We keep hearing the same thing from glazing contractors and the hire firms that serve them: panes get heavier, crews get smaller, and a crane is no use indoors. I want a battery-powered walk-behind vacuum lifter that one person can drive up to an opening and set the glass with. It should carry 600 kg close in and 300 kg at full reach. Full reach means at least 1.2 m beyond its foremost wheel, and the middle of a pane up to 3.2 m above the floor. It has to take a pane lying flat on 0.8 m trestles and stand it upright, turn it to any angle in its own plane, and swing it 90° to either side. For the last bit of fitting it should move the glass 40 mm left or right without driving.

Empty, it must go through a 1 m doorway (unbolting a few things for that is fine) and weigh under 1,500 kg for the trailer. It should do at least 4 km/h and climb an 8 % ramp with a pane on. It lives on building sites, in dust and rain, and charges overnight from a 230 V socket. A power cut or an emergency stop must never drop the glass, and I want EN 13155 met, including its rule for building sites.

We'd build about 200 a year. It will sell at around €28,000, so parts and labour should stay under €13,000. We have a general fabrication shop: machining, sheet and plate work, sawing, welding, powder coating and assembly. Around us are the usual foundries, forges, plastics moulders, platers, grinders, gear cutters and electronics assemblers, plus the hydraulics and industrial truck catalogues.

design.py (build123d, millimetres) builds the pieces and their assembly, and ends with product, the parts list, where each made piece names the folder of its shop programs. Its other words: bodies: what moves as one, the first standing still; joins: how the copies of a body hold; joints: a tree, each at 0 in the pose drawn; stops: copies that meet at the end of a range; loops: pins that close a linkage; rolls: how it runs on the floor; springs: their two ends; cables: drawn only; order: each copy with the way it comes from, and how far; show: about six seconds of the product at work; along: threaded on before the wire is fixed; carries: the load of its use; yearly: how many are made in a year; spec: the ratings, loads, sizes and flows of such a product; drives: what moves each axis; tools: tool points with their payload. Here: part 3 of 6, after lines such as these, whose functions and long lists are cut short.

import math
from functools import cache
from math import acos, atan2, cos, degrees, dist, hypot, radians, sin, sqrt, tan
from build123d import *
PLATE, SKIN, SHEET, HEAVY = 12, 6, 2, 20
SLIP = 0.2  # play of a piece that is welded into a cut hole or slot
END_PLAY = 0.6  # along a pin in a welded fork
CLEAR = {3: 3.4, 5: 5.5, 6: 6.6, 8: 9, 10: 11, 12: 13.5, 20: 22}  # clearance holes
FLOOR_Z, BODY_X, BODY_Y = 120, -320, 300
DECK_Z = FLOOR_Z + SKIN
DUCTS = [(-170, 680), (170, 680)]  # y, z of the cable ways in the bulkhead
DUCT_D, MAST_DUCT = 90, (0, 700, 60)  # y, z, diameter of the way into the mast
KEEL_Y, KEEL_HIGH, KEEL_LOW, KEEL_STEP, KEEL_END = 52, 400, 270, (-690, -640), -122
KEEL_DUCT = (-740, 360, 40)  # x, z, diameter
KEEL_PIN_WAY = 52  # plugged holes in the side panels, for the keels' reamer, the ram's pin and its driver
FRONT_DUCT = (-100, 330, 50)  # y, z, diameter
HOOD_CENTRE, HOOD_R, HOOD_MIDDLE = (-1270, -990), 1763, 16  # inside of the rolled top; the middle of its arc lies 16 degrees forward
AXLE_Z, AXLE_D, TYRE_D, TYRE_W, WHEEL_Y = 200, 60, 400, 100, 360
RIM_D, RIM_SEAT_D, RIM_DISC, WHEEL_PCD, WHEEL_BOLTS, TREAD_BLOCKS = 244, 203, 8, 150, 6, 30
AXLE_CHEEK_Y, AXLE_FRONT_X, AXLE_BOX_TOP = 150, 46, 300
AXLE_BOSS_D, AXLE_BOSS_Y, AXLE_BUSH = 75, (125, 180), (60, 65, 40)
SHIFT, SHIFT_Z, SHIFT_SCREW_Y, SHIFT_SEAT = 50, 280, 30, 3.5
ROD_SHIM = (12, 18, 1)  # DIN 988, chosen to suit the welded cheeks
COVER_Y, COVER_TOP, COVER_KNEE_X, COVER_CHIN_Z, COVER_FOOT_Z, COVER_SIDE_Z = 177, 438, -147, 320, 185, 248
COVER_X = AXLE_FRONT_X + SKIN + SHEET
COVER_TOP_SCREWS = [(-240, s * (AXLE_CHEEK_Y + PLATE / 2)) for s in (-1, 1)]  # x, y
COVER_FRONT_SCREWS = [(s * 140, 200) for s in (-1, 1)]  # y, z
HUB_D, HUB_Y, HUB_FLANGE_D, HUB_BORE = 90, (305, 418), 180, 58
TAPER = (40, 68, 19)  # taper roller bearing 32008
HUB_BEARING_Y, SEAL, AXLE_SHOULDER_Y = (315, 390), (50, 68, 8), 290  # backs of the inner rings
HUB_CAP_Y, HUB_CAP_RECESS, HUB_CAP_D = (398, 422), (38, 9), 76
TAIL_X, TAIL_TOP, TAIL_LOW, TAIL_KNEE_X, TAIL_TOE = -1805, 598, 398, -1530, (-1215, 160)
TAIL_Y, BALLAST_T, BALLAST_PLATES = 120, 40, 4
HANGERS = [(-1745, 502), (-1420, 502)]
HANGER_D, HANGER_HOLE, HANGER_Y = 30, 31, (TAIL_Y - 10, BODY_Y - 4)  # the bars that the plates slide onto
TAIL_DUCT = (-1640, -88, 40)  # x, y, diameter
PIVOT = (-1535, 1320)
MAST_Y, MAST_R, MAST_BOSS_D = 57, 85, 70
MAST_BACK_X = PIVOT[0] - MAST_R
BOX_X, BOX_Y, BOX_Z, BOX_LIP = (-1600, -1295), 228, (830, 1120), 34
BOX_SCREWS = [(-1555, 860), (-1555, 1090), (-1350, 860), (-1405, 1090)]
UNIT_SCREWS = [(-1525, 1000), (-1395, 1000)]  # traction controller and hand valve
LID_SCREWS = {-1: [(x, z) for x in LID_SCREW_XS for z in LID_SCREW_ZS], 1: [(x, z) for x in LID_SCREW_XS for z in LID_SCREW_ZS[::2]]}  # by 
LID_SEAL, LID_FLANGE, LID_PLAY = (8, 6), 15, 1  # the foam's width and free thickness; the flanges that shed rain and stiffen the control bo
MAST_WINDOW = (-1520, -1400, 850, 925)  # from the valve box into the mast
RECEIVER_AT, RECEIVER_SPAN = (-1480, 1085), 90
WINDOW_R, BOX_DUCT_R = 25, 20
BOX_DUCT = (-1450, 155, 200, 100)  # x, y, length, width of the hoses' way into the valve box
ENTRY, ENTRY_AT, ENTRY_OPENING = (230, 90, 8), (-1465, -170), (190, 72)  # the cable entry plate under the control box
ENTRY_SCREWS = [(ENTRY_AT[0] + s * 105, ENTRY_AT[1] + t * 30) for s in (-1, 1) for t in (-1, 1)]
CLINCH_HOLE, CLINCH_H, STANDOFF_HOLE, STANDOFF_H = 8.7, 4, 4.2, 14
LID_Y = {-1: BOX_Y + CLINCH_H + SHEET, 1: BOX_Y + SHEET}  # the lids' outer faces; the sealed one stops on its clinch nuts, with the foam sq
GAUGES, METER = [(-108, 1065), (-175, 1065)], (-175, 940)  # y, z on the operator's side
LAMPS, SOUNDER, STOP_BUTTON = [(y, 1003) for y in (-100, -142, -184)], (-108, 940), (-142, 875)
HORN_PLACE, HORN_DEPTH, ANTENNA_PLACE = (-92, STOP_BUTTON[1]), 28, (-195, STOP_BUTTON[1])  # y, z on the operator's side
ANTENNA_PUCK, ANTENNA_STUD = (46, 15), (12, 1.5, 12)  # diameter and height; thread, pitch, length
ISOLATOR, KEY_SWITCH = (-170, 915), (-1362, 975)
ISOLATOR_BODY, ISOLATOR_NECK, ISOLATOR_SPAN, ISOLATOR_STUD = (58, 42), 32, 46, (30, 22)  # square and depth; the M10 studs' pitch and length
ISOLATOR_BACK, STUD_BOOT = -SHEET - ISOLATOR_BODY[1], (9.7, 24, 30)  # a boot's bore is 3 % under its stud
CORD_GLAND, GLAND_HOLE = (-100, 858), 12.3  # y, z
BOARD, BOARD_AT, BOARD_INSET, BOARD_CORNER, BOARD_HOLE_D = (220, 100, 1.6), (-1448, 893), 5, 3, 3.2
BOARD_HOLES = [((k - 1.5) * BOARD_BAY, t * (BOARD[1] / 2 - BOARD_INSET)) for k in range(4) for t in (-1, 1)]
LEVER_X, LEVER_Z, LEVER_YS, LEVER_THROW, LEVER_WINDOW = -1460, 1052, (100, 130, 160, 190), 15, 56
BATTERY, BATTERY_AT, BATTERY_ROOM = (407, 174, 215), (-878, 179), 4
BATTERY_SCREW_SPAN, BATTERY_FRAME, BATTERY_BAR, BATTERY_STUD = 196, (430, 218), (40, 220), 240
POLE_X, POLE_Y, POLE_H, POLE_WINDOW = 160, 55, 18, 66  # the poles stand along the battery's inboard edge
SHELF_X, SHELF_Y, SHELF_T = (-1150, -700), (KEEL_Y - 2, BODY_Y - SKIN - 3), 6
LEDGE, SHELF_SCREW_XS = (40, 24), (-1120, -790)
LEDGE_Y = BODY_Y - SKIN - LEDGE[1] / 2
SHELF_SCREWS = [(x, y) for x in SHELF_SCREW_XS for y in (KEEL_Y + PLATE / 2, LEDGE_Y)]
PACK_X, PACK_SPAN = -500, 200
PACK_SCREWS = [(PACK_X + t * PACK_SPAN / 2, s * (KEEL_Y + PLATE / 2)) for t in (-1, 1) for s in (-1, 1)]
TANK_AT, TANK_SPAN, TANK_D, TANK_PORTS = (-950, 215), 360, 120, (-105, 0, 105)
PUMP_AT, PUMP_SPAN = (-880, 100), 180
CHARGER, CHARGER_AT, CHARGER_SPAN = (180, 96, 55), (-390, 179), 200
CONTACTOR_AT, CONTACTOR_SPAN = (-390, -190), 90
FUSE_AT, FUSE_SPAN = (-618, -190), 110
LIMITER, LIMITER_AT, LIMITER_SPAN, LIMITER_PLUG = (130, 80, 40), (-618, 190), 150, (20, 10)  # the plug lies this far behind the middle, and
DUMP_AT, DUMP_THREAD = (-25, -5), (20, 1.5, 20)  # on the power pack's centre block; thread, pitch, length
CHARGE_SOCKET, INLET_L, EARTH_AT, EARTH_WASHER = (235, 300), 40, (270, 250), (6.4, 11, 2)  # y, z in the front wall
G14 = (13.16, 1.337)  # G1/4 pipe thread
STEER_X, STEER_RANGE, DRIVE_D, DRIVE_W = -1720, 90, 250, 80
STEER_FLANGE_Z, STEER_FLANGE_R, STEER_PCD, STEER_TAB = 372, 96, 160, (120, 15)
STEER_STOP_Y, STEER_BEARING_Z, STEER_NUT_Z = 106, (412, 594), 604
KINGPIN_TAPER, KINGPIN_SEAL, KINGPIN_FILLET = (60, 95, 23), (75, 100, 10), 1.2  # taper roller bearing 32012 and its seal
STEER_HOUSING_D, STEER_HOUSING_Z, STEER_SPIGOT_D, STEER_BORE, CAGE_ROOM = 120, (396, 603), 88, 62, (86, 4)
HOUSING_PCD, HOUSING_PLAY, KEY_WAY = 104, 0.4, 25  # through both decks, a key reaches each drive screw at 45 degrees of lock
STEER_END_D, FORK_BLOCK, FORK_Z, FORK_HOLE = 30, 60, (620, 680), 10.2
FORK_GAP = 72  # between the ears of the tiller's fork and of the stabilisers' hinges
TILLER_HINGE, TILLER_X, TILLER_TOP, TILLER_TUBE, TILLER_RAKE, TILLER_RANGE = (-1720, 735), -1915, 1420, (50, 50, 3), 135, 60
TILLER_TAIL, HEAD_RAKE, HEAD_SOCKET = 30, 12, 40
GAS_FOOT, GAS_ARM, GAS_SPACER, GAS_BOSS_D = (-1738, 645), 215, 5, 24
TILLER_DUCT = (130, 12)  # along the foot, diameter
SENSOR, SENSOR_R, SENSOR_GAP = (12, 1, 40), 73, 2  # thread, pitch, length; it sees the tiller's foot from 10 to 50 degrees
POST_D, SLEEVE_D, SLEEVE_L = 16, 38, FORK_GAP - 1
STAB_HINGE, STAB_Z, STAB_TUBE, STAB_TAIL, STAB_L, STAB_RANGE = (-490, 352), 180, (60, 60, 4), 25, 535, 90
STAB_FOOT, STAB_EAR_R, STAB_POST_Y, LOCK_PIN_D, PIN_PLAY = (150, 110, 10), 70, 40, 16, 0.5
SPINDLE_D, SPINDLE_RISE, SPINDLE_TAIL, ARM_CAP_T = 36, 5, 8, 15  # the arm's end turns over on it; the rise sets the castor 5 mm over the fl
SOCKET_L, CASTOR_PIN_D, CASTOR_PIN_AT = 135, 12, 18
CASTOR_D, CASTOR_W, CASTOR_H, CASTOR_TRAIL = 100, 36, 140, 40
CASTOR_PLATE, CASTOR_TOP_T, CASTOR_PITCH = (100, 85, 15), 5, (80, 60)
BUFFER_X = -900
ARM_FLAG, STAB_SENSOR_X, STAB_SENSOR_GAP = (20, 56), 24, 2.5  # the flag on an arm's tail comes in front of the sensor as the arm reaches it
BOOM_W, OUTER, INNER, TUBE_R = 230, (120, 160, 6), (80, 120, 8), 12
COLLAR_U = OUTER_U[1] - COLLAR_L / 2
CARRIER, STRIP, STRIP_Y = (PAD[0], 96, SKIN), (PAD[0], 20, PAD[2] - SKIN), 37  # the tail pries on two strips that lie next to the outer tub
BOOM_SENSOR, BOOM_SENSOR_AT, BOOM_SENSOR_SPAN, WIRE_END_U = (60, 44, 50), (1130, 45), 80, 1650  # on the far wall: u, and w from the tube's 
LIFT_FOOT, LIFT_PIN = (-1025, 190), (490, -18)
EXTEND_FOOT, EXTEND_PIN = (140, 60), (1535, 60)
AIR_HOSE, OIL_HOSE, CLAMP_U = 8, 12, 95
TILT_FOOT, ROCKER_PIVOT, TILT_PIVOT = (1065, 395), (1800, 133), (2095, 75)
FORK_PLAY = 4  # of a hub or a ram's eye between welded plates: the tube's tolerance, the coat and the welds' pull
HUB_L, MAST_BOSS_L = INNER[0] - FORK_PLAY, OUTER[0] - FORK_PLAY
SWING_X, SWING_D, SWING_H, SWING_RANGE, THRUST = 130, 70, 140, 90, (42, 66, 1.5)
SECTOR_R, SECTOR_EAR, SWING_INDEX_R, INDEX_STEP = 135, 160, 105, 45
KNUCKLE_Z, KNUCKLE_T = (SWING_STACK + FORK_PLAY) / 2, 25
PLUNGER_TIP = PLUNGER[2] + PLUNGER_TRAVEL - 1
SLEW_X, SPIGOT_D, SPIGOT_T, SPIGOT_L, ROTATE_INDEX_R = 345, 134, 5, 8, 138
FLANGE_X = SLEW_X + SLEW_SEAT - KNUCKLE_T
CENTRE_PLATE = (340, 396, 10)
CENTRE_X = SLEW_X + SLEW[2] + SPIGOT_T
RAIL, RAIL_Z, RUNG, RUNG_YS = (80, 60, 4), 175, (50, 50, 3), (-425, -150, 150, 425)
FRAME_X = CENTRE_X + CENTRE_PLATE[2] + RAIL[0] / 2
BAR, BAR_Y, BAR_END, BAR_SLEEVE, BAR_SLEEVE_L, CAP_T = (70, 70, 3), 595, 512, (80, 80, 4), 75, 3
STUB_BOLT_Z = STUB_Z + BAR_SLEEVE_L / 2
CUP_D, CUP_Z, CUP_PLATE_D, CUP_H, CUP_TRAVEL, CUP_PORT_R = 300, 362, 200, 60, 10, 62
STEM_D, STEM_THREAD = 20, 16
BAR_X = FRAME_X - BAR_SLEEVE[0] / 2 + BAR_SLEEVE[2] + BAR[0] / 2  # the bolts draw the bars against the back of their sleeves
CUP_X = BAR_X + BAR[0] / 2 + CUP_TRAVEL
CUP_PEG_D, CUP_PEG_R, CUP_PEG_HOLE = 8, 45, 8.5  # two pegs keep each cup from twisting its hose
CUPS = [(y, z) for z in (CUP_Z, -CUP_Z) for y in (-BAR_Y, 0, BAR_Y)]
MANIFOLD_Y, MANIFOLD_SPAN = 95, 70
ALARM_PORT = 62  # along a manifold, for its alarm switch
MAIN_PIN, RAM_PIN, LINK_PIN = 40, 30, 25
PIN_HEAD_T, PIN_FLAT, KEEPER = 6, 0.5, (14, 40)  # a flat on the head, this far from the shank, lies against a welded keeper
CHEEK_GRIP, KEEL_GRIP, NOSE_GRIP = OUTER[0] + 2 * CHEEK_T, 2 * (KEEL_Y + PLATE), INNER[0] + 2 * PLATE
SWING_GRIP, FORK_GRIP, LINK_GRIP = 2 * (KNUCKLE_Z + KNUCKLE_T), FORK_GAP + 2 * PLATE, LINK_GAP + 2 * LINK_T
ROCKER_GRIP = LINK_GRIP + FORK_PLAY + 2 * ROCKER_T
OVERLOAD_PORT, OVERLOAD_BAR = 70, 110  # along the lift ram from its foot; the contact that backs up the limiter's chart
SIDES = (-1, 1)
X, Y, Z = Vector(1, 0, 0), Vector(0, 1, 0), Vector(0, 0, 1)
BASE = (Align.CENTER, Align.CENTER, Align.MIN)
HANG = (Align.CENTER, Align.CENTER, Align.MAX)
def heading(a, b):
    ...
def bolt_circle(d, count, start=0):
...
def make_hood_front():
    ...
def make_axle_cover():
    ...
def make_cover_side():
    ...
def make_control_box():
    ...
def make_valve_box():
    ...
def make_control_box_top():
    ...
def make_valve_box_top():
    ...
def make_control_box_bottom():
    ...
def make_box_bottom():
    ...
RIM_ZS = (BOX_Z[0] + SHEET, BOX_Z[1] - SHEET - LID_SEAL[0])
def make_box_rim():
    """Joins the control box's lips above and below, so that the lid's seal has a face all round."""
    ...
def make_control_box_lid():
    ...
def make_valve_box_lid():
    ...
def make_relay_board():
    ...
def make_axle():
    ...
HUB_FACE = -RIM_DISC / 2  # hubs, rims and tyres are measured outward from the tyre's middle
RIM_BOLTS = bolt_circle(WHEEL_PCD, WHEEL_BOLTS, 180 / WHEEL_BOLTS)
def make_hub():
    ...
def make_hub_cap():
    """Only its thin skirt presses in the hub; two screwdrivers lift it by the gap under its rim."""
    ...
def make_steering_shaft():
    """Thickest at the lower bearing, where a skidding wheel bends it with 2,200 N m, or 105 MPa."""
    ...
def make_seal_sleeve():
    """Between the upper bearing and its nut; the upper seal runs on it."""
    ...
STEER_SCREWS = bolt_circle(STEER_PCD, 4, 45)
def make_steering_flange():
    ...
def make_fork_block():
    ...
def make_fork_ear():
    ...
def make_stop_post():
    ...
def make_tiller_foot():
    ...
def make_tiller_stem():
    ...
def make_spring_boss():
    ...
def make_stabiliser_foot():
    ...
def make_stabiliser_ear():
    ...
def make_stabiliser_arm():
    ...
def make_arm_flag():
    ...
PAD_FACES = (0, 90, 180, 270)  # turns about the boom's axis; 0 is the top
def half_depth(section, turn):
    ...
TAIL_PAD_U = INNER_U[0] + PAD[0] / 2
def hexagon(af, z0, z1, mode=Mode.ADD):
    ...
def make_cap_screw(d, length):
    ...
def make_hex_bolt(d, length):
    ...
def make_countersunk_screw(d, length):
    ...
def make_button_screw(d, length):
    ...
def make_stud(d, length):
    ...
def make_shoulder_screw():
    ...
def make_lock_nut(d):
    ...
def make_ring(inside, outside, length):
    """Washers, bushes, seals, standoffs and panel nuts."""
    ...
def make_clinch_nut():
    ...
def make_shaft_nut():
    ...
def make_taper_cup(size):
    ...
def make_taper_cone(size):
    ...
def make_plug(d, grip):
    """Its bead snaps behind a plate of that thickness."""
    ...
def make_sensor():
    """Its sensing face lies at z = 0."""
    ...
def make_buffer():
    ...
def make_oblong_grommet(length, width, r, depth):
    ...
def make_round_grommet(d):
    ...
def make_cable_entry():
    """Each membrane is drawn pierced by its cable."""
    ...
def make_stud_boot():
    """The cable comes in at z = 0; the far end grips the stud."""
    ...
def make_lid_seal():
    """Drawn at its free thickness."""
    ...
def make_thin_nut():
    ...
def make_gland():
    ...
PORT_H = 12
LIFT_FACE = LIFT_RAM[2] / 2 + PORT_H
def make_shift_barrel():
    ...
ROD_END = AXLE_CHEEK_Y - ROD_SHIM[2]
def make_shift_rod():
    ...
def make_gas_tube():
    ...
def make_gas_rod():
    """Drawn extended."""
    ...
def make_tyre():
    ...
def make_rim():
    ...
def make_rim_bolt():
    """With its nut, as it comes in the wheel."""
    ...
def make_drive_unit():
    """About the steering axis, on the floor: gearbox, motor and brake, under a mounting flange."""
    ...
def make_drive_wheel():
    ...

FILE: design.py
@cache
def make_castor_wheel():
    flank = CASTOR_W / 2
    half = [(6.05, flank + 0.7), (14, flank + 0.7), (17, 12), (29, 12), (33, flank), (CASTOR_D / 2, flank, 7)]
    with BuildPart() as wheel:
        with BuildSketch(Plane.XZ):
            contour(*[(c[0], -c[1], *c[2:]) for c in half], *half[::-1])
        revolve(axis=Axis.Z)
    return wheel.part


# Tiller head: z runs up the stem from its end, the operator stands toward -x
HEAD_ROWS = [(0, 62, 62, 14), (35, 88, 96, 26), (110, 104, 150, 40), (185, 100, 112, 36), (228, 84, 100, 34)]  # height, depth, width, corner
GRIP_D, GRIP_ENDS = 30, [(-10, 25, 25), (-40, 30, 146)]
THROTTLE_AT, THROTTLE_D, THROTTLE_L = (-36, 45, 194), 24, 34
HORN_AT, HORN_D, HORN_L = (-15, 65, 90), 26, 14

def make_tiller_head():
    spigot = TILLER_TUBE[0] / 2 - TILLER_TUBE[2] - 0.2
    with BuildPart() as head:
        for z, depth, width, corner in HEAD_ROWS:
            with BuildSketch(Plane.XY.offset(z)):
                with Locations((-z * tan(radians(HEAD_RAKE)), 0)):
                    RectangleRounded(depth, width, corner)
        loft()
        with BuildSketch():
            RectangleRounded(2 * spigot, 2 * spigot, 4)
        extrude(amount=-HEAD_SOCKET)
        bore(CLEAR[8], (0, -spigot, -HEAD_SOCKET / 2), (0, spigot, -HEAD_SOCKET / 2))
        for s in SIDES:
            for d, (x, y, z) in ((GRIP_D, GRIP_ENDS[0]), (GRIP_D, GRIP_ENDS[1]), (THROTTLE_D, THROTTLE_AT), (HORN_D, HORN_AT)):
                bore(d, (x, s * (y - 3), z), (x, s * 100, z))
    return head.part


@cache
def make_tiller_grip():
    """Drawn in its own plane, from the lower end."""
    (x0, y0, z0), (x1, y1, z1) = GRIP_ENDS
    span = hypot(x1 - x0, z1 - z0)
    with BuildPart() as grip:
        with BuildLine() as path:
            FilletPolyline((0, y0), (0, 150), (span * 0.62, 215), (span, 205), (span, y1), radius=32)
        with BuildSketch(Plane(origin=(0, y0, 0), z_dir=Y)):
            Circle(GRIP_D / 2)
        sweep(path=path.line)
    return grip.part


@cache
def make_throttle():
    with BuildPart() as wing:
        Cylinder(THROTTLE_D / 2, 20, align=BASE)
        with BuildSketch(Plane.XY.offset(20)):
            SlotOverall(62, 30)
        extrude(amount=THROTTLE_L - 12)
        fillet(wing.faces().sort_by(Axis.Z)[-1].edges(), 6)
    return wing.part


@cache
def make_horn_button():
    with BuildPart() as button:
        Cylinder(HORN_D / 2, HORN_L, align=BASE)
        fillet(button.faces().sort_by(Axis.Z)[-1].edges(), 4)
    return button.part


def make_belly_button():
    _, depth, width, corner = HEAD_ROWS[-1]
    with BuildPart() as button:
        with BuildSketch():
            RectangleRounded(depth - 4, width - 4, corner - 2)
        extrude(amount=18)
        fillet(button.faces().sort_by(Axis.Z)[-1].edges(), 14)
    return button.part


# Suction cup: z runs from the back of its plate toward the glass
CUP_PLATE_T, CUP_BOSS_D, CUP_BOSS_T = 42, 156, 11
CUP_BACK, CUP_NECK = (230, 17), (140, 31)  # the back flange and the neck in front of it: diameter, and where it ends
CUP_BEAD = [(CUP_PLATE_D / 2 - r, -z) for r, z in ((0, 0), (0, 3), (5, 3), (5, 6), (0, 6))]  # the groove in the rim that holds the pad
CUP_SCREWS = bolt_circle(CUP_PLATE_D - 16, 12)


@cache
def make_cup_plate():
    stem = CUP_TRAVEL + BAR[0]
    with BuildPart() as plate:
        with BuildSketch(Plane.XZ):
            profile((0, -stem - 26), (STEM_THREAD, -stem - 26, 1), (STEM_THREAD, -stem), (STEM_D, -stem), (STEM_D, 0), (CUP_BOSS_D, 0, 1), (CUP_BOSS_D, CUP_BOSS_T), (CUP_BACK[0], CUP_BOSS_T, 2),
                    CUP_BACK, (CUP_NECK[0], CUP_BACK[1]), CUP_NECK, (CUP_PLATE_D, CUP_NECK[1]), *[(2 * r, CUP_PLATE_T + z) for r, z in CUP_BEAD[::-1]], (0, CUP_PLATE_T))
        revolve(axis=Axis.Z)
        for x, y in CUP_SCREWS:  # the screws that hold the plate to its back flange, each through a post
            rod(12, (x, y, CUP_BOSS_T), (x, y, CUP_BOSS_T - 4))
            rod(14, (x, y, CUP_BACK[1]), (x, y, CUP_NECK[1]))
        for s in SIDES:
            rod(CUP_PEG_D, (s * CUP_PEG_R, 0, 0), (s * CUP_PEG_R, 0, -2 * CUP_TRAVEL))
        rod(20, (0, CUP_PORT_R, 0), (0, CUP_PORT_R, -22))  # ball valve and hose nipple, G1/4
        bore(8, (0, CUP_PORT_R, -22), (0, CUP_PORT_R, CUP_PLATE_T))
    return plate.part


@cache
def make_cup_pad():
    r, top = CUP_D / 2, CUP_H - CUP_PLATE_T
    with BuildPart() as pad:
        with BuildSketch(Plane.XZ):
            contour((0, 0), *CUP_BEAD[:-1], (r - 45, -6, 4), (r, top - 4, 2), (r, top), (r - 7, top), (r - 22, top - 5), (r - 26, top - 5), (r - 28, top - 8), (0, top - 8))
        revolve(axis=Axis.Z)
        with Locations((0, CUP_PORT_R)):
            Hole(7)
    return pad.part


MANIFOLD_H, MANIFOLD_PORTS = 20, [(-10, 0), (10, -18), (10, 0), (10, 18)]  # the inlet, then three outlets


@cache
def make_manifold():
    with BuildPart() as manifold:
        block(-20, 20, -45, ALARM_PORT + 18, 0, MANIFOLD_H, 2)
        bore(G14[0], (0, ALARM_PORT, MANIFOLD_H), (0, ALARM_PORT, MANIFOLD_H - 12))
        for x, y in MANIFOLD_PORTS:
            rod(14, (x, y, MANIFOLD_H), (x, y, MANIFOLD_H + PORT_H))
        with Locations(*feet((0, 0), MANIFOLD_SPAN, True)):
            Hole(CLEAR[6] / 2)
    return manifold.part


# Power, oil and vacuum units
FOOT_T = 4


def foot(span, width, t=FOOT_T, d=CLEAR[6]):
    block(-span / 2 - 10, span / 2 + 10, -width / 2, width / 2, 0, t)
    for x, y in feet((0, 0), span):
        bore(d, (x, y, 0), (x, y, t))


@cache
def make_battery():
    with BuildPart() as battery:
        Box(*BATTERY, align=BASE)
        fillet(battery.edges().filter_by(Axis.Z), 8)
        for s in SIDES:
            rod(18, (s * POLE_X, -POLE_Y, BATTERY[2]), (s * POLE_X, -POLE_Y, BATTERY[2] + POLE_H))
    return battery.part


@cache
def make_battery_liner():
    """A 3 mm foam strip round the frame's inside, drawn squeezed; it takes up the case's tolerance."""
    with BuildPart() as liner:
        with BuildSketch():
            RectangleRounded(BATTERY[0] + BATTERY_ROOM, BATTERY[1] + BATTERY_ROOM, 10)
            RectangleRounded(*BATTERY[:2], 8, mode=Mode.SUBTRACT)
        extrude(amount=SKIN)
    return liner.part


PACK_H, PACK_TOP = 96, 158  # the motor's axis and the centre block's top


def make_power_pack():
    with BuildPart() as pack:
        block(-PACK_SPAN / 2 - 12, PACK_SPAN / 2 + 12, -KEEL_GRIP / 2 - 6, KEEL_GRIP / 2 + 6, 0, 8)
        block(-62, 62, -35, 25, 8, PACK_TOP)  # centre block with gear pump and relief valve
        bore(DUMP_THREAD[0], (*DUMP_AT, PACK_TOP), (*DUMP_AT, PACK_TOP - DUMP_THREAD[2] - 2))
        rod(128, (0, -35, PACK_H), (0, -235, PACK_H))  # motor
        rod(104, (0, -235, PACK_H), (0, -255, PACK_H))
        rod(170, (0, 25, PACK_H), (0, 262, PACK_H))  # tank
        rod(36, (-30, 200, PACK_H), (-30, 200, PACK_H + 100))  # filler and breather
        block(-25, 25, -150, -90, PACK_H + 55, PACK_H + 100, 4)  # starting solenoid
        for x, y in PACK_SCREWS:
            bore(CLEAR[6], (x - PACK_X, y, 0), (x - PACK_X, y, 8))
    return pack.part


DUMP_PLUG = (-38, 0, 32)


def make_dump_valve():
    x, _, z = DUMP_PLUG
    with BuildPart() as valve:
        Cylinder(DUMP_THREAD[0] / 2, DUMP_THREAD[2], align=HANG)
        hexagon(24, 0, 10)
        rod(36, Z * 10, Z * 55)  # coil
        hexagon(17, 55, 63)
        block(x, 0, -12, 12, z - 12, z + 12)
    return valve.part


def make_load_limiter():
    (long, wide, high), (y, plug) = LIMITER, LIMITER_PLUG
    with BuildPart() as limiter:
        foot(LIMITER_SPAN, wide)
        block(-long / 2, long / 2, -wide / 2, wide / 2, FOOT_T, high)
        block(10 - long / 2, long / 2 - 10, y - 10, y + 10, high, high + plug)
    return limiter.part


def make_charger():
    long, wide, high = CHARGER
    with BuildPart() as charger:
        foot(CHARGER_SPAN, wide)
        block(-long / 2, long / 2, -wide / 2, wide / 2, FOOT_T, high)
        for y in range(-15, 16, 15):
            block(-long / 2, long / 2, y - 4, y + 4, high - 12, high, mode=Mode.SUBTRACT)
    return charger.part


def make_contactor():
    with BuildPart() as contactor:
        foot(CONTACTOR_SPAN, 50)
        block(-30, 30, -25, 25, FOOT_T, 80)
        for s in SIDES:
            rod(8, (s * 18, 0, 80), (s * 18, 0, 96))
    return contactor.part


def make_fuse_holder():
    with BuildPart() as holder:
        foot(FUSE_SPAN, 56)
        block(-42, 42, -28, 28, FOOT_T, 36)
    return holder.part


TANK_Z = TANK_D / 2 + 8
TANK_TOP = TANK_Z + TANK_D / 2 + 10


@cache
def make_vacuum_tank():
    half = TANK_SPAN / 2 - 18
    with BuildPart() as tank:
        with BuildSketch(Plane.XY.offset(TANK_Z)):
            contour((-half, 0), (-half, TANK_D / 2, 35), (half, TANK_D / 2, 35), (half, 0))
        revolve(axis=Axis((0, 0, TANK_Z), X))
        foot(TANK_SPAN, 50)
        for x in TANK_PORTS:
            rod(24, (x, 0, TANK_Z), (x, 0, TANK_TOP))
            block(x - 5, x + 5, -25, 25, FOOT_T, 20)
        bore(TANK_D - 4, (35 - half, 0, TANK_Z), (half - 35, 0, TANK_Z))
        for x in TANK_PORTS:
            bore(G14[0], (x, 0, TANK_Z), (x, 0, TANK_TOP))
    return tank.part


def port_nipple():
    rod(G14[0], (0, 0, -10), (0, 0, 0))
    hexagon(19, 0, 8)


@cache
def make_check_valve():
    with BuildPart() as valve:
        port_nipple()
        hexagon(17, 8, 38)
        rod(14, Z * 38, Z * 50)
        Hole(3)
    return valve.part


@cache
def make_pressure_switch():
    with BuildPart() as switch:
        port_nipple()
        rod(32, Z * 8, Z * 50)
    return switch.part


@cache
def make_release_valve():
    with BuildPart() as valve:
        port_nipple()
        block(-20, 20, -14, 14, 8, 42, 2)
        block(-15, 15, -47, 47, 14, 36, 2)  # the grip coil and the vent coil
        block(-12, 12, -11, 11, 40, 55, 2)  # position switch and plug
        rod(30, (-20, 0, 25), (-55, 0, 25))  # filter
        bore(6, (0, 0, -10), (0, 0, 25))
        bore(6, (0, 0, 25), (-55, 0, 25))
    return valve.part


@cache
def make_vacuum_pump():
    with BuildPart() as pump:
        foot(PUMP_SPAN, 60)
        block(-75, -15, -32, 32, FOOT_T, 95)
        rod(62, (-15, 0, 40), (78, 0, 40))
        block(-80, -10, -36, 36, 95, 112, 4)  # diaphragm head
        rod(12, (-45, 0, 112), (-45, 0, 126))
    return pump.part


UNIT_X, UNIT_Z, UNIT_SPAN = (UNIT_SCREWS[0][0] + UNIT_SCREWS[1][0]) / 2, UNIT_SCREWS[0][1], UNIT_SCREWS[1][0] - UNIT_SCREWS[0][0]
UNIT_FOOT = 8


def make_traction_controller():
    with BuildPart() as controller:
        foot(UNIT_SPAN, 100, UNIT_FOOT, CLEAR[8])
        block(-54, 54, -50, 50, UNIT_FOOT, 52)
        for x in range(-40, 41, 20):  # B+, B-, U, V, W
            rod(10, (x, -30, 52), (x, -30, 62))
        block(-30, 30, 15, 35, 52, 62)  # signal plug
    return controller.part


def make_receiver():
    with BuildPart() as receiver:
        foot(RECEIVER_SPAN, 44)
        block(-35, 35, -22, 22, FOOT_T, 32)
    return receiver.part


def make_antenna():
    """Its gasket seats on z = 0, and its stud passes the panel."""
    (d, high), (stud_d, _, long) = ANTENNA_PUCK, ANTENNA_STUD
    with BuildPart() as antenna:
        with BuildSketch(Plane.XZ):
            profile((0, -long), (stud_d, -long, 1), (stud_d, 0), (d, 0), (d, high, 5), (0, high))
        revolve(axis=Axis.Z)
    return antenna.part


LEVER_D, LEVER_CAP = 8, 24
VALVE_TOP, VALVE_INLETS = LEVER_Z - 12 - UNIT_Z, (145, 175)


def make_hand_valve():
    """y runs out from the mast, z up."""
    pivot, reach = LEVER_Z - UNIT_Z, MAST_Y + SHEET
    with BuildPart() as valve:
        block(-UNIT_SPAN / 2 - 10, UNIT_SPAN / 2 + 10, 0, UNIT_FOOT, -25, 25)
        block(-45, 45, 0, LEVER_YS[-1] + 22 - reach, -40, VALVE_TOP, 3)
        for x, _ in feet((0, 0), UNIT_SPAN):
            bore(CLEAR[8], (x, 0, 0), (x, UNIT_FOOT, 0))
        for y in VALVE_INLETS:  # P and T ports, G3/8
            rod(20, (40, y - reach, -10), (57, y - reach, -10))
        for y in LEVER_YS:
            y -= reach
            block(-20, 20, y - 11, y + 11, VALVE_TOP, pivot + LEVER_CAP)
            for x in (-25, 25):  # A and B ports, G1/4
                rod(18, (x, y, -40), (x, y, -52))
            with BuildSketch(Plane.XZ.offset(-y)):  # the lever's gate
                with Locations((0, pivot)):
                    Circle(9.1)
                edge = LEVER_D / 2 / cos(radians(LEVER_THROW))
                flare = edge + LEVER_CAP * tan(radians(LEVER_THROW))
                contour((-edge, pivot), (edge, pivot), (flare, pivot + LEVER_CAP), (-flare, pivot + LEVER_CAP))
            extrude(amount=LEVER_D / 2 + 0.2, both=True, mode=Mode.SUBTRACT)
    return valve.part


@cache
def make_valve_lever():
    knee = 160
    with BuildPart() as lever:
        rod(18, (0, -LEVER_D / 2, 0), (0, LEVER_D / 2, 0))
        rod(LEVER_D - 0.02, (0, 0, 0), (0, 0, knee))
        with Locations((0, 0, knee)):
            Sphere(7)
        tip = Vector(28, 0, knee + 30)
        rod(13, (0, 0, knee), tip)
        with Locations(tip):
            Sphere(9)
    return lever.part


@cache
def make_panel_device(hole, bezel, high, deep):
    """A lamp, switch or instrument: its bezel seats on z = 0, its threaded barrel passes the panel."""
    with BuildPart() as device:
        with BuildSketch(Plane.XZ):
            profile((0, -deep), (hole, -deep, 1), (hole, 0), (bezel, 0), (bezel, high, 1.5), (bezel - 8, high), (bezel - 8, high - 1), (0, high - 1))
        revolve(axis=Axis.Z)
    return device.part


def make_stop_button():
    with BuildPart() as button:
        with BuildSketch(Plane.XZ):
            profile((0, -45), (22, -45, 1), (22, 0), (29.5, 0), (29.5, 11), (20, 11), (20, 20), (40, 20), (40, 39, 7), (0, 39))
        revolve(axis=Axis.Z)
    return button.part


def make_isolator():
    """Goes in from behind the panel, whose outside lies at z = 0; two screws take the handle's torque."""
    (square, deep), (pitch, long) = ISOLATOR_BODY, ISOLATOR_STUD
    back = -SHEET - deep
    with BuildPart() as isolator:
        with BuildSketch(Plane.XY.offset(back)):
            RectangleRounded(square, square, 6)
        extrude(amount=deep)
        rod(ISOLATOR_NECK, -Z * SHEET, Z * 12)
        block(-15, 15, -5, 5, 8, 32, 3)
        for s in SIDES:
            rod(10, (s * pitch / 2, 0, back), (s * pitch / 2, 0, back - long))
            rod(5, (s * pitch / 3, 22, back), (s * pitch / 3, 22, back - 10))  # the auxiliary pole
            bore(5, (0, s * ISOLATOR_SPAN / 2, -SHEET), (0, s * ISOLATOR_SPAN / 2, -SHEET - 10))
    return isolator.part


PENDANT_AT, PENDANT_ROWS = (-1260, -205), [(-112, 36, 34), (-85, 56, 48), (0, 58, 58), (85, 58, 70), (105, 46, 58)]  # along, wide, high


def make_pendant():
    with BuildPart() as pendant:
        for y, wide, high in PENDANT_ROWS:
            with BuildSketch(Plane.XZ.offset(-y)):
                with Locations((0, high / 2)):
                    RectangleRounded(wide, high, 12)
        loft(ruled=True)
        for y in (-55, -20, 15, 50):  # grip, two release buttons, stop
            rod(20, (0, y, 26), (33, y, 26))
        rod(16, (0, 105, 36), (0, 122, 36))
    return pendant.part


# Frames of the moving groups
WHEELS = [Pos(0, s * WHEEL_Y, AXLE_Z) * Rot(-90 * s, 0, 0) for s in SIDES]  # z points outward
STEER = Pos(STEER_X, 0, 0)
TILLER_FOOT, TILLER_HEAD = strut(TILLER_HINGE, TILLER_KNEE), Pos(TILLER_X, 0, TILLER_TOP)
ROCKER = BOOM * strut(ROCKER_PIVOT, ROCKER_TOP)
LINK = BOOM * strut(ROCKER_TOP, LINK_END)
TUBE_AXIS = BOOM * Pos(0, 0, BOOM_W)
SWING = HEAD * Pos(SWING_X, 0, 0)
FRAME, BARS = HEAD * Pos(FRAME_X, 0, 0), HEAD * Pos(BAR_X, 0, 0)
GAS = Pos(0, GAS_Y + GAS_SPACER + 5.25, 0) * strut(GAS_TOP, GAS_FOOT)  # rod down
CUP_FRAMES = [HEAD * Pos(CUP_X, y, z) * Rot(0, 90, 0) for y, z in CUPS]
SHELF_TOP, HOOD_TOP_Z = KEEL_HIGH + SHELF_T, HOOD_CENTRE[1] + HOOD_R + SHEET
TANKS = [Pos(TANK_AT[0], s * TANK_AT[1], SHELF_TOP) for s in SIDES]
BOARD_FRAME = side(-MAST_Y - STANDOFF_H, *BOARD_AT)
WINDOW_AT = (sum(MAST_WINDOW[:2]) / 2, sum(MAST_WINDOW[2:]) / 2)
WINDOW_SIZE = (MAST_WINDOW[1] - MAST_WINDOW[0], MAST_WINDOW[3] - MAST_WINDOW[2])
STAB_LOW = STAB_Z - FORK_GAP / 2 - PLATE
ARM_END_X = STAB_HINGE[0] - STAB_L - ARM_CAP_T
SPINDLES = [Pos(ARM_END_X, s * STAB_HINGE[1], STAB_Z + SPINDLE_RISE) * Rot(0, -90, 0) for s in SIDES]
SOCKETS = [p * Pos(-SPINDLE_RISE, 0, END_PLAY / 2) for p in SPINDLES]
CASTOR_PINS = [p * Pos(STAB_TUBE[1] / 2, 0, CASTOR_PIN_AT) * Rot(0, -90, 0) for p in SOCKETS]
CASTORS = [p * Pos(STAB_TUBE[1] / 2 + CASTOR_PLATE[2], 0, SOCKET_L - CASTOR_PLATE[0] / 2) * Rot(0, 90, 0) for p in SOCKETS]
LIFT_STRUT, EXTEND_STRUT, TILT_STRUT = strut(LIFT_FOOT, LIFT_TOP), BOOM * strut(EXTEND_FOOT, EXTEND_PIN), BOOM * strut(TILT_FOOT, ROCKER_TOP)
OVERLOAD_SWITCH = LIFT_STRUT * Pos(OVERLOAD_PORT, 0, -LIFT_FACE) * Rot(180, 0, 0)
TILLER_SENSOR = side(-TILLER_TUBE[1] / 2 - SENSOR_GAP, *SENSOR_AT)
STAB_SENSORS = [facing((STAB_SENSOR_AT[0], s * STAB_SENSOR_Y, STAB_SENSOR_AT[1]), -Y * s) for s in SIDES]
SWING_SENSOR = SWING * Pos(SWING_INDEX_R, 0, KNUCKLE_Z + KNUCKLE_T - PLUNGER_TIP - SENSOR_GAP) * Rot(180, 0, 0)
BOOM_SENSOR_FRAME = TUBE_AXIS * Pos(BOOM_SENSOR_AT[0], OUTER[0] / 2, BOOM_SENSOR_AT[1]) * Rot(-90, 0, 0)
WIRE_BOSS = TUBE_AXIS * Pos(WIRE_END_U, NOSE_GRIP / 2, BOOM_SENSOR_AT[1]) * Rot(-90, 0, 0)
DUMP_VALVE = Pos(PACK_X + DUMP_AT[0], DUMP_AT[1], KEEL_LOW + PACK_TOP)
ISOLATOR_FRAME, INLET, EARTH = across(BOX_X[1], *ISOLATOR), facing((BODY_X, *CHARGE_SOCKET), X), facing((BODY_X - PLATE, *EARTH_AT), -X)


def on_side(frame, at, y):
    """A round part on the axis through (x, z) of that frame, standing at y and pointing to -y."""
    return frame * side(y, *at[:2])


WORLD = Pos()
# The pins that have a keeper, a washer and a screw: place, diameter, grip; the turn is that of the head's flat
KEPT = [(on_side(frame, at, grip / 2) * Rot(0, 0, turn), d, grip) for frame, at, d, grip, turn in (
    (WORLD, LIFT_FOOT, MAIN_PIN, KEEL_GRIP, 90), (BOOM, (0, 0), MAIN_PIN, CHEEK_GRIP, 90), (BOOM, LIFT_PIN, MAIN_PIN, CHEEK_GRIP, 90), (BOOM, EXTEND_FOOT, RAM_PIN, CHEEK_GRIP, 180),
    (BOOM, EXTEND_PIN, RAM_PIN, NOSE_GRIP, 0), (BOOM, TILT_FOOT, RAM_PIN, NOSE_GRIP, 0), (BOOM, ROCKER_PIVOT, RAM_PIN, NOSE_GRIP, 0), (BOOM, TILT_PIVOT, MAIN_PIN, NOSE_GRIP, 180))]
KEPT.append((SWING * Rot(180, 0, 0) * Pos(0, 0, -SWING_GRIP / 2), MAIN_PIN, SWING_GRIP))
PINS = [p for p, _, _ in KEPT]
KEEPERS = [p * Pos(d / 2 + PIN_FLAT + SLIP + KEEPER[0] / 2, 0, -PIN_HEAD_T) for p, d, _ in KEPT]
WASHERED = [*[p * Pos(0, 0, grip) for p, _, grip in KEPT], *[p * Pos(0, 0, SOCKET_L + END_PLAY) for p in SPINDLES], *[facing((x, s * BODY_Y, z), Y * s) for s in SIDES for x, z in HANGERS]]
HINGE_PINS = [Pos(STAB_HINGE[0], s * STAB_HINGE[1], STAB_LOW + FORK_GRIP) * Rot(180, 0, 0) for s in SIDES] + [side(FORK_GRIP / 2, *TILLER_HINGE)]
ROCKER_PIN, LINK_PIN_AT = on_side(BOOM, ROCKER_TOP, ROCKER_GRIP / 2), on_side(BOOM, LINK_END, LINK_GRIP / 2)
SMALL_WASHERED = [at * Pos(0, 0, grip) for at, grip in (*[(p, FORK_GRIP) for p in HINGE_PINS], (ROCKER_PIN, ROCKER_GRIP), (LINK_PIN_AT, LINK_GRIP))]
PIVOT_SLEEVES = [p * Pos(0, 0, (FORK_GRIP - SLEEVE_L) / 2) for p in HINGE_PINS]
MAST_BOSS, ROCKER_HUB, YOKE_HUB = side(MAST_BOSS_L / 2, *PIVOT), ROCKER * side(HUB_L / 2), HEAD * side(HUB_L / 2)
SWING_BOSS = SWING * Pos(0, 0, -SWING_H / 2)
KINGPIN_BEARING = STEER * Pos(0, 0, STEER_BEARING_Z[0] + KINGPIN_TAPER[2]) * Rot(180, 0, 0)
TAPERS = [STEER * Pos(0, 0, STEER_BEARING_Z[1] - TAPER[2]),
          *[w * p for w in WHEELS for p in (Pos(0, 0, HUB_BEARING_Y[0] + TAPER[2] - WHEEL_Y) * Rot(180, 0, 0), Pos(0, 0, HUB_BEARING_Y[1] - TAPER[2] - WHEEL_Y))]]
TAIL_PADS = [TUBE_AXIS * Rot(turn, 0, 0) * Pos(TAIL_PAD_U, 0, half_depth(INNER, turn)) for turn in PAD_FACES]
STRIPS = [p * Pos(0, s * STRIP_Y, CARRIER[2]) for p in TAIL_PADS[::2] for s in SIDES]
MOUTH_PADS = [TUBE_AXIS * Rot(turn, 0, 0) * Pos(COLLAR_U, 0, half_depth(OUTER, turn) - OUTER[2]) * Rot(180, 0, 0) for turn in PAD_FACES]
CLAMPS = [TUBE_AXIS * Rot(-90 * s, 0, 0) * Pos(u, 0, CHEEK_GRIP / 2) for s in SIDES for u in (CLAMP_U, COLLAR_U)]
MANIFOLDS = [HEAD * across(CENTRE_X + CENTRE_PLATE[2], s * MANIFOLD_Y) * Rot(0, 0, 90 - 90 * s) for s in SIDES]
ALARM_SWITCHES = [p * Pos(0, ALARM_PORT, MANIFOLD_H) for p in MANIFOLDS]
PLUNGERS = [SWING * Pos(SWING_INDEX_R, 0, KNUCKLE_Z + KNUCKLE_T), HEAD * Pos(FLANGE_X, -ROTATE_INDEX_R, 0) * Rot(0, -90, 0)]
SLEEVES = [FRAME * Pos(0, s * BAR_Y, t * RAIL_Z) for s in SIDES for t in SIDES] + [FRAME * Pos(0, 0, t * STUB_BOLT_Z) for t in SIDES]
PANEL_DEVICES = [facing((BOX_X[0], y, z), -X) for y, z in (*LAMPS, SOUNDER, STOP_BUTTON)] + [side(-LID_Y[-1], *KEY_SWITCH)]
HORN, ANTENNA = (facing((BOX_X[0], *at), -X) for at in (HORN_PLACE, ANTENNA_PLACE))
DIALS = [facing((BOX_X[0], y, z), -X) for y, z in (*GAUGES, METER)]
GRIP_SLANT = heading(GRIP_ENDS[0][::2], GRIP_ENDS[1][::2])
GRIPS = [TILLER_HEAD * Pos(GRIP_ENDS[0][0], 0, GRIP_ENDS[0][2]) * Rot(0, -GRIP_SLANT, 0) * Rot(turn, 0, 0) for turn in (180, 0)]


def both_ends(frame, length, bush):
    return [frame, frame * Pos(0, 0, length - bush[2])]


def beside(frame, length, shim):
    """A hub's two shims, each in the middle of its gap."""
    return [frame * Pos(0, 0, z - shim[2] / 2) for z in (-FORK_PLAY / 4, length + FORK_PLAY / 4)]


def in_eye(frame, at, width, bush):
    """The two bushes of a ram's eye."""
    return both_ends(on_side(frame, at, width / 2), width, bush)


def outward(s, y, x, z):
    return facing((x, s * y, z), Y * s)


def stabiliser(s, z, t=0):
    """A plate of the hinge on the side s, drawn for the left one."""
    return Pos(STAB_HINGE[0], s * STAB_HINGE[1], z + (t if s < 0 else 0)) * Rot(90 - 90 * s, 0, 0)


if __name__ == "__main__":
    assembly = Compound(children=[
        Pos(0, 0, FLOOR_Z) * make_floor(),  # Floor-1
        BULKHEAD * make_bulkhead(),  # Bulkhead-1
        *[BULKHEAD * Pos(y, up_slope(z), PLATE) * make_round_grommet(DUCT_D) for y, z in DUCTS],  # Duct grommet
        BULKHEAD * Pos(MAST_DUCT[0], up_slope(MAST_DUCT[1]), PLATE) * make_round_grommet(MAST_DUCT[2]),  # Mast grommet-1
        *[p * make_keel() for p in pair(KEEL_Y, PLATE)],  # Keel
        *[outward(s, KEEL_Y + PLATE, *KEEL_DUCT[:2]) * make_round_grommet(KEEL_DUCT[2]) for s in SIDES],  # Small grommet
        *[Pos(*TAIL_DUCT[:2], z) * Rot(turn, 0, 0) * make_round_grommet(TAIL_DUCT[2]) for z, turn in ((TAIL_TOP, 0), (TAIL_LOW, 180))],  # Small grommet
        facing((BODY_X, *FRONT_DUCT[:2]), X) * make_round_grommet(FRONT_DUCT[2]),  # Wall grommet-1
        *[Pos(STAB_HINGE[0], 0, 0) * Rot(0, 0, 90 - 90 * s) * across(-PLATE / 2) * make_sill_rib() for s in SIDES],  # Sill rib
        across(BODY_X - PLATE) * make_front_wall(),  # Front wall-1
        *[p * make_side_panel() for p in pair(BODY_Y - SKIN, SKIN)],  # Side panel
        across(KEEL_END) * make_cross_plate(),  # Cross plate-1
        *[p * make_axle_cheek() for p in pair(AXLE_CHEEK_Y, PLATE)],  # Axle cheek
        across(AXLE_FRONT_X) * make_front_plate(),  # Front plate-1
        *[outward(s, AXLE_BOSS_Y[0], 0, AXLE_Z) * make_axle_boss() for s in SIDES],  # Axle boss
        *[p * make_mast_side() for p in pair(MAST_Y - PLATE, PLATE)],  # Mast side
        across(MAST_BACK_X) * make_mast_back(),  # Mast back-1
        MAST_BOSS * make_mast_boss(),  # Mast boss-1
        *[p * make_tail_cheek() for p in pair(TAIL_Y, HEAVY)],  # Tail cheek
        Pos(0, 0, TAIL_TOP - PLATE) * make_top_deck(),  # Top deck-1
        Pos(0, 0, TAIL_LOW) * make_lower_deck(),  # Lower deck-1
        across(TAIL_X + 4) * make_tail_plate(),  # Tail plate-1
        *[outward(s, HANGER_Y[0], *at) * make_ballast_hanger() for s in SIDES for at in HANGERS],  # Ballast hanger
        *[Pos(x, s * LEDGE_Y, KEEL_HIGH - PLATE) * make_shelf_ledge() for s in SIDES for x in SHELF_SCREW_XS],  # Shelf ledge
        *[p * make_stabiliser_foot() for p in pair(BODY_Y, STAB_FOOT[2], STAB_HINGE[0], STAB_Z)],  # Stabiliser foot
        *[stabiliser(s, z, PLATE) * make_stabiliser_ear() for s in SIDES for z in (STAB_LOW, STAB_LOW + PLATE + FORK_GAP)],  # Stabiliser ear

        *[Pos(STAB_HINGE[0] + STAB_POST[0], s * (STAB_HINGE[1] + STAB_POST[1]), STAB_LOW + PLATE) * make_stop_post() for s in SIDES],  # Stop post
        *[side(FORK_GAP / 2, *at) * make_stop_post() for at in TILLER_POSTS],  # Fork post
        *[outward(s, BODY_Y, BUFFER_X, STAB_Z) * make_buffer() for s in SIDES],  # Buffer
        *[p * make_ballast_plate() for k in range(BALLAST_PLATES) for p in pair(TAIL_Y + HEAVY + k * BALLAST_T, BALLAST_T)],  # Ballast plate
        *[outward(s, BODY_Y, *LIFT_FOOT) * make_plug(KEEL_PIN_WAY, SKIN) for s in SIDES],  # Panel plug
        HOOD * make_hood_top(),  # Hood top-1
        BEVELS[0] * make_right_hood_bevel(),  # Right hood bevel-1
        BEVELS[1] * make_left_hood_bevel(),  # Left hood bevel-1
        *[p * make_hood_skirt() for p in pair(BODY_Y, SHEET)],  # Hood skirt
        across(BODY_X) * make_hood_front(),  # Hood front-1
        *[outward(s, BODY_Y + SHEET, *at) * make_button_screw(5, 8) for s in SIDES for at in HOOD_SCREWS],  # Hood screw
        WORLD * make_axle_cover(),  # Axle cover-1
        *[p * make_cover_side() for p in pair(COVER_Y, SHEET)],  # Cover side
        *[Pos(x, y, COVER_TOP) * make_button_screw(6, 10) for x, y in COVER_TOP_SCREWS],  # Cover screw
        *[facing((COVER_X, y, z), X) * make_button_screw(6, 10) for y, z in COVER_FRONT_SCREWS],  # Cover screw
        Pos(*PENDANT_AT, HOOD_TOP_Z) * make_pendant(),  # Pendant-1

        *[Pos(BATTERY_AT[0], s * BATTERY_AT[1], DECK_Z) * make_battery_frame() for s in SIDES],  # Battery frame
        *[Pos(BATTERY_AT[0], s * BATTERY_AT[1], DECK_Z) * make_battery_liner() for s in SIDES],  # Battery liner
        *[Pos(BATTERY_AT[0], s * BATTERY_AT[1], DECK_Z) * Rot(0, 0, 90 - 90 * s) * make_battery() for s in SIDES],  # Battery
        *[Pos(BATTERY_AT[0], s * BATTERY_AT[1], DECK_Z + BATTERY[2]) * make_battery_bar() for s in SIDES],  # Battery bar
        *[Pos(x, y, FLOOR_Z + BATTERY_STUD) * make_stud(8, BATTERY_STUD) for x, y in BATTERY_SCREWS],  # Battery stud
        *[Pos(x, y, DECK_Z + BATTERY[2] + SKIN) * make_lock_nut(8) for x, y in BATTERY_SCREWS],  # Battery nut
        Pos(*CHARGER_AT, DECK_Z) * Rot(0, 0, 90) * make_charger(),  # Charger-1
        Pos(*CONTACTOR_AT, DECK_Z) * Rot(0, 0, 90) * make_contactor(),  # Main contactor-1
        Pos(*FUSE_AT, DECK_Z) * Rot(0, 0, 90) * make_fuse_holder(),  # Main fuse-1
        Pos(*LIMITER_AT, DECK_Z) * Rot(0, 0, 90) * make_load_limiter(),  # Load limiter-1
        *[Pos(x, y, DECK_Z + FOOT_T) * make_cap_screw(6, 10) for x, y in FLOOR_SCREWS],  # Foot screw
        INLET * make_panel_device(22, 32, 14, INLET_L),  # Charge socket-1
        INLET * Pos(0, 0, -PLATE - 6) * make_ring(22, 29, 6),  # Inlet nut-1
        EARTH * make_ring(*EARTH_WASHER),  # Earth washer-1
        EARTH * Pos(0, 0, EARTH_WASHER[2]) * make_cap_screw(6, 12),  # Earth screw-1
        Pos(PACK_X, 0, KEEL_LOW) * make_power_pack(),  # Power pack-1
        DUMP_VALVE * make_dump_valve(),  # Dump valve-1
        *[Pos(x, y, KEEL_LOW + 8) * make_cap_screw(6, 20) for x, y in PACK_SCREWS],  # Keel screw
        *[p * make_shelf() for p in (Pos(0, 0, SHELF_TOP) * Rot(180, 0, 0), Pos(0, 0, KEEL_HIGH))],  # Shelf
        *[Pos(x, s * y, SHELF_TOP) * make_cap_screw(6, 20) for s in SIDES for x, y in SHELF_SCREWS],  # Keel screw
        *[p * make_vacuum_tank() for p in TANKS],  # Vacuum tank
        *[Pos(PUMP_AT[0], s * PUMP_AT[1], SHELF_TOP) * make_vacuum_pump() for s in SIDES],  # Vacuum pump
        *[Pos(x, s * y, SHELF_TOP + FOOT_T) * make_cap_screw(6, 10) for s in SIDES for x, y in VACUUM_SCREWS],  # Foot screw
        *[p * Pos(TANK_PORTS[0], 0, TANK_TOP) * make_release_valve() for p in TANKS],  # Release valve
        *[p * Pos(TANK_PORTS[1], 0, TANK_TOP) * make_pressure_switch() for p in TANKS],  # Vacuum switch
        *[p * Pos(TANK_PORTS[2], 0, TANK_TOP) * make_check_valve() for p in TANKS],  # Check valve

        WORLD * make_control_box(),  # Control box-1
        WORLD * make_valve_box(),  # Valve box-1
        Pos(0, -MAST_Y - BOX_Y, BOX_Z[1] - SHEET) * make_control_box_top(),  # Control box top-1
        Pos(0, 0, BOX_Z[1] - SHEET) * make_valve_box_top(),  # Valve box top-1
        Pos(0, 0, BOX_Z[0]) * make_control_box_bottom(),  # Control box bottom-1
        *[side(SHEET - BOX_Y, 0, z) * make_box_rim() for z in RIM_ZS],  # Box rim
        Pos(0, 0, BOX_Z[0]) * make_box_bottom(),  # Box bottom-1
        Pos(*BOX_DUCT[:2], BOX_Z[0]) * Rot(180, 0, 0) * make_oblong_grommet(*BOX_DUCT[2:], BOX_DUCT_R, SHEET + 4),  # Box grommet-1
        side(MAST_Y + SHEET, *WINDOW_AT) * Rot(180, 0, 0) * make_oblong_grommet(*WINDOW_SIZE, WINDOW_R, SHEET + PLATE),  # Window grommet-1
        *[facing((x, y, z), -Y) * make_clinch_nut() for s, y in ((-1, -BOX_Y), (1, BOX_Y - SHEET)) for x, z in LID_SCREWS[s]],  # Clinch nut
        *[Pos(x, y, BOX_Z[0] + SHEET) * make_clinch_nut() for x, y in ENTRY_SCREWS],  # Clinch nut
        Pos(0, 0, BOX_Z[0] - ENTRY[2]) * make_cable_entry(),  # Cable entry-1
        *[facing((x, y, BOX_Z[0] - ENTRY[2]), -Z) * make_cap_screw(6, 16) for x, y in ENTRY_SCREWS],  # Entry screw
        *[outward(s, MAST_Y + SHEET, *at) * make_cap_screw(8, 12) for s in SIDES for at in BOX_SCREWS],  # Box screw
        WORLD * make_control_box_lid(),  # Control box lid-1
        side(SHEET + LID_SEAL[1] - LID_Y[-1]) * make_lid_seal(),  # Lid seal-1
        side(LID_Y[1]) * make_valve_box_lid(),  # Valve box lid-1
        *[outward(s, LID_Y[s], *at) * make_button_screw(6, 10) for s in SIDES for at in LID_SCREWS[s]],  # Cover screw
        side(-MAST_Y - SHEET, UNIT_X, UNIT_Z) * make_traction_controller(),  # Traction controller-1
        side(-MAST_Y - SHEET, *RECEIVER_AT) * make_receiver(),  # Radio receiver-1
        *[outward(-1, MAST_Y + SHEET + FOOT_T, *at) * make_cap_screw(6, 16) for at in RECEIVER_SCREWS],  # Receiver screw
        ANTENNA * make_antenna(),  # Antenna-1
        ANTENNA * Pos(0, 0, -SHEET) * Rot(180, 0, 0) * make_thin_nut(),  # Antenna nut-1
        facing((BOX_X[1], *CORD_GLAND), X) * make_gland(),  # Cord gland-1
        facing((BOX_X[1] - SHEET, *CORD_GLAND), -X) * make_thin_nut(),  # Gland nut-1
        Pos(UNIT_X, MAST_Y + SHEET, UNIT_Z) * make_hand_valve(),  # Hand valve-1
        *[Pos(LEVER_X, y, LEVER_Z) * make_valve_lever() for y in LEVER_YS],  # Valve lever
        *[outward(s, MAST_Y + SHEET + UNIT_FOOT, *at) * make_cap_screw(8, 20) for s in SIDES for at in UNIT_SCREWS],  # Unit screw
        *[BOARD_FRAME * Pos(x, y, -STANDOFF_H) * make_ring(3, STANDOFF_HOLE, STANDOFF_H) for x, y in BOARD_HOLES],  # Standoff
        BOARD_FRAME * make_relay_board(),  # Relay board-1
        *[BOARD_FRAME * Pos(x, y, BOARD[2]) * make_cap_screw(3, 6) for x, y in BOARD_HOLES],  # Board screw
        PANEL_DEVICES[0] * make_panel_device(22, 29, 12, 40),  # Green lamp-1
        PANEL_DEVICES[1] * make_panel_device(22, 29, 12, 40),  # Red lamp-1
        PANEL_DEVICES[2] * make_panel_device(22, 29, 12, 40),  # Amber lamp-1
        PANEL_DEVICES[3] * make_panel_device(22, 29, 12, 40),  # Sounder-1
        PANEL_DEVICES[4] * make_stop_button(),  # Stop button-1
        ISOLATOR_FRAME * make_isolator(),  # Isolator-1
        *[across(BOX_X[1], *at) * make_button_screw(5, 8) for at in ISOLATOR_SCREWS],  # Isolator screw
        *[ISOLATOR_FRAME * Pos(x, y, ISOLATOR_BACK - STUD_BOOT[2]) * make_stud_boot() for x, y in feet((0, 0), ISOLATOR_STUD[0])],  # Stud boot
        PANEL_DEVICES[5] * make_panel_device(22, 29, 8, 28),  # Key switch-1
        HORN * make_panel_device(22, 29, 12, HORN_DEPTH),  # Horn-1
        *[p * Pos(0, 0, -SHEET - 6) * make_ring(22, 29, 6) for p in (*PANEL_DEVICES, HORN)],  # Panel nut
        *[p * make_panel_device(50, 58, 6, 30) for p in DIALS[:2]],  # Vacuum gauge
        DIALS[2] * make_panel_device(50, 58, 6, 30),  # Battery meter-1
        *[p * Pos(0, 0, -SHEET - 8) * make_ring(50, 58, 8) for p in DIALS],  # Dial nut

        *[outward(s, AXLE_BOSS_Y[1] - AXLE_BUSH[2], 0, AXLE_Z) * make_ring(*AXLE_BUSH) for s in SIDES],  # Axle bush
        Pos(0, 0, AXLE_Z) * Rot(90, 0, 0) * make_axle(),  # Axle-1
        Pos(0, 0, SHIFT_Z) * make_shift_barrel(),  # Shift barrel-1
        Pos(0, 0, SHIFT_Z) * make_shift_rod(),  # Shift rod-1
        *[facing((0, s * SHIFT_SCREW_Y, AXLE_Z - AXLE_D / 2 + SHIFT_SEAT), -Z) * make_countersunk_screw(12, 80) for s in SIDES],  # Saddle screw
        *[outward(s, AXLE_CHEEK_Y + PLATE, 0, SHIFT_Z) * make_hex_bolt(12, 30) for s in SIDES],  # Rod bolt
        *[outward(s, ROD_END, 0, SHIFT_Z) * make_ring(*ROD_SHIM) for s in SIDES],  # Rod shim
        *[p * make_taper_cup(TAPER) for p in TAPERS],  # Bearing cup
        *[p * make_taper_cone(TAPER) for p in TAPERS],  # Bearing cone
        *[w * make_hub() for w in WHEELS],  # Hub
        *[w * Pos(0, 0, HUB_Y[0] - WHEEL_Y) * make_ring(*SEAL) for w in WHEELS],  # Hub seal
        *[w * Pos(0, 0, HUB_BEARING_Y[1] - WHEEL_Y) * make_shaft_nut() for w in WHEELS],  # Shaft nut
        *[w * Pos(0, 0, HUB_CAP_Y[0] - WHEEL_Y) * make_hub_cap() for w in WHEELS],  # Hub cap
        *[w * make_rim() for w in WHEELS],  # Rim
        *[w * make_tyre() for w in WHEELS],  # Tyre
        *[w * Pos(x, y) * make_rim_bolt() for w in WHEELS for x, y in RIM_BOLTS],  # Rim bolt
        *[w * Pos(x, y, -HUB_FACE) * make_hex_bolt(12, 40) for w in WHEELS for x, y in bolt_circle(WHEEL_PCD, WHEEL_BOLTS)],  # Wheel bolt
        *[w * Pos(x, y, HUB_FACE - PLATE) * Rot(180, 0, 0) * make_lock_nut(12) for w in WHEELS for x, y in bolt_circle(WHEEL_PCD, WHEEL_BOLTS)],  # Wheel nut

        *[facing((x, y, TAIL_LOW), -Z) * make_cap_screw(12, 16) for x, y in STEER_STOPS],  # Steering stop
        STEER * Pos(0, 0, STEER_HOUSING_Z[0]) * make_steering_housing(),  # Steering housing-1
        *[Pos(x, y, TAIL_TOP) * make_cap_screw(8, 25) for x, y in HOUSING_SCREWS],  # Housing screw
        *[Pos(x, y, TAIL_TOP) * make_plug(KEY_WAY, PLATE) for x, y in KEY_WAYS],  # Deck plug
        KINGPIN_BEARING * make_taper_cup(KINGPIN_TAPER),  # Kingpin cup-1
        KINGPIN_BEARING * make_taper_cone(KINGPIN_TAPER),  # Kingpin cone-1
        STEER * Pos(0, 0, STEER_HOUSING_Z[0]) * make_ring(*KINGPIN_SEAL),  # Kingpin seal-1
        STEER * Pos(0, 0, STEER_FLANGE_Z) * make_steering_shaft(),  # Steering shaft-1
        STEER * Pos(0, 0, STEER_FLANGE_Z) * make_steering_flange(),  # Steering flange-1
        STEER * make_drive_unit(),  # Drive unit-1
        STEER * side(0, 0, DRIVE_D / 2) * Rot(180, 0, 0) * make_drive_wheel(),  # Drive wheel-1
        *[STEER * Pos(x, y, STEER_FLANGE_Z + HEAVY) * make_countersunk_screw(10, 40) for x, y in STEER_SCREWS],  # Drive screw
        STEER * Pos(0, 0, STEER_HOUSING_Z[1] - SEAL[2]) * make_ring(*SEAL),  # Steering seal-1
        STEER * Pos(0, 0, STEER_BEARING_Z[1]) * make_seal_sleeve(),  # Seal sleeve-1
        STEER * Pos(0, 0, STEER_NUT_Z) * make_shaft_nut(),  # Shaft nut-3
        STEER * Pos(0, 0, sum(FORK_Z) / 2) * make_fork_block(),  # Fork block-1
        *[p * make_fork_ear() for p in pair(FORK_GAP / 2, PLATE)],  # Fork ear
        facing((STEER_X - FORK_BLOCK / 2, 0, sum(FORK_Z) / 2), -X) * make_hex_bolt(10, 75),  # Fork bolt-1
        facing((STEER_X + FORK_BLOCK / 2, 0, sum(FORK_Z) / 2), X) * make_lock_nut(10),  # Fork nut-1
        TILLER_SENSOR * make_sensor(),  # Tiller sensor-1
        side(-FORK_GRIP / 2, *SENSOR_AT) * make_thin_nut(),  # Sensor nut-1
        TILLER_FOOT * make_tiller_foot(),  # Tiller foot-1
        strut(TILLER_KNEE, (TILLER_X, TILLER_TOP)) * make_tiller_stem(),  # Tiller stem-1
        outward(1, TILLER_TUBE[1] / 2, *GAS_TOP) * make_spring_boss(),  # Spring boss-1
        GAS * make_gas_tube(),  # Gas spring tube-1
        GAS * make_gas_rod(),  # Gas spring rod-1
        *[outward(1, GAS_Y, *at) * make_ring(8.1, 14, GAS_SPACER) for at in (GAS_FOOT, GAS_TOP)],  # Spacer sleeve
        TILLER_FOOT * facing((TILLER_DUCT[0], 0, -TILLER_TUBE[1] / 2), -Z) * make_gland(),  # Gland-1
        *[outward(1, GAS_Y, *at) * make_shoulder_screw() for at in (GAS_FOOT, GAS_TOP)],  # Shoulder screw
        TILLER_HEAD * make_tiller_head(),  # Tiller head-1
        *[p * make_tiller_grip() for p in GRIPS],  # Tiller grip
        *[TILLER_HEAD * outward(s, THROTTLE_AT[1], THROTTLE_AT[0], THROTTLE_AT[2]) * make_throttle() for s in SIDES],  # Throttle
        *[TILLER_HEAD * outward(s, HORN_AT[1], HORN_AT[0], HORN_AT[2]) * make_horn_button() for s in SIDES],  # Horn button
        TILLER_HEAD * Pos(-HEAD_ROWS[-1][0] * tan(radians(HEAD_RAKE)), 0, HEAD_ROWS[-1][0]) * make_belly_button(),  # Belly button-1
        outward(-1, TILLER_TUBE[1] / 2, TILLER_X, TILLER_TOP - HEAD_SOCKET / 2) * make_button_screw(8, 65),  # Head bolt-1
        outward(1, TILLER_TUBE[1] / 2, TILLER_X, TILLER_TOP - HEAD_SOCKET / 2) * make_lock_nut(8),  # Head nut-1

        *[stabiliser(s, STAB_Z) * make_stabiliser_arm() for s in SIDES],  # Stabiliser arm
        *[stabiliser(s, STAB_Z) * across(STAB_TAIL, (STAB_TUBE[0] - ARM_FLAG[0]) / 2) * make_arm_flag() for s in SIDES],  # Arm flag
        *[p * make_sensor() for p in STAB_SENSORS],  # Stabiliser sensor
        *[p * Pos(0, 0, STAB_SENSOR_Y - BODY_Y + SKIN) * make_thin_nut() for p in STAB_SENSORS],  # Sensor nut
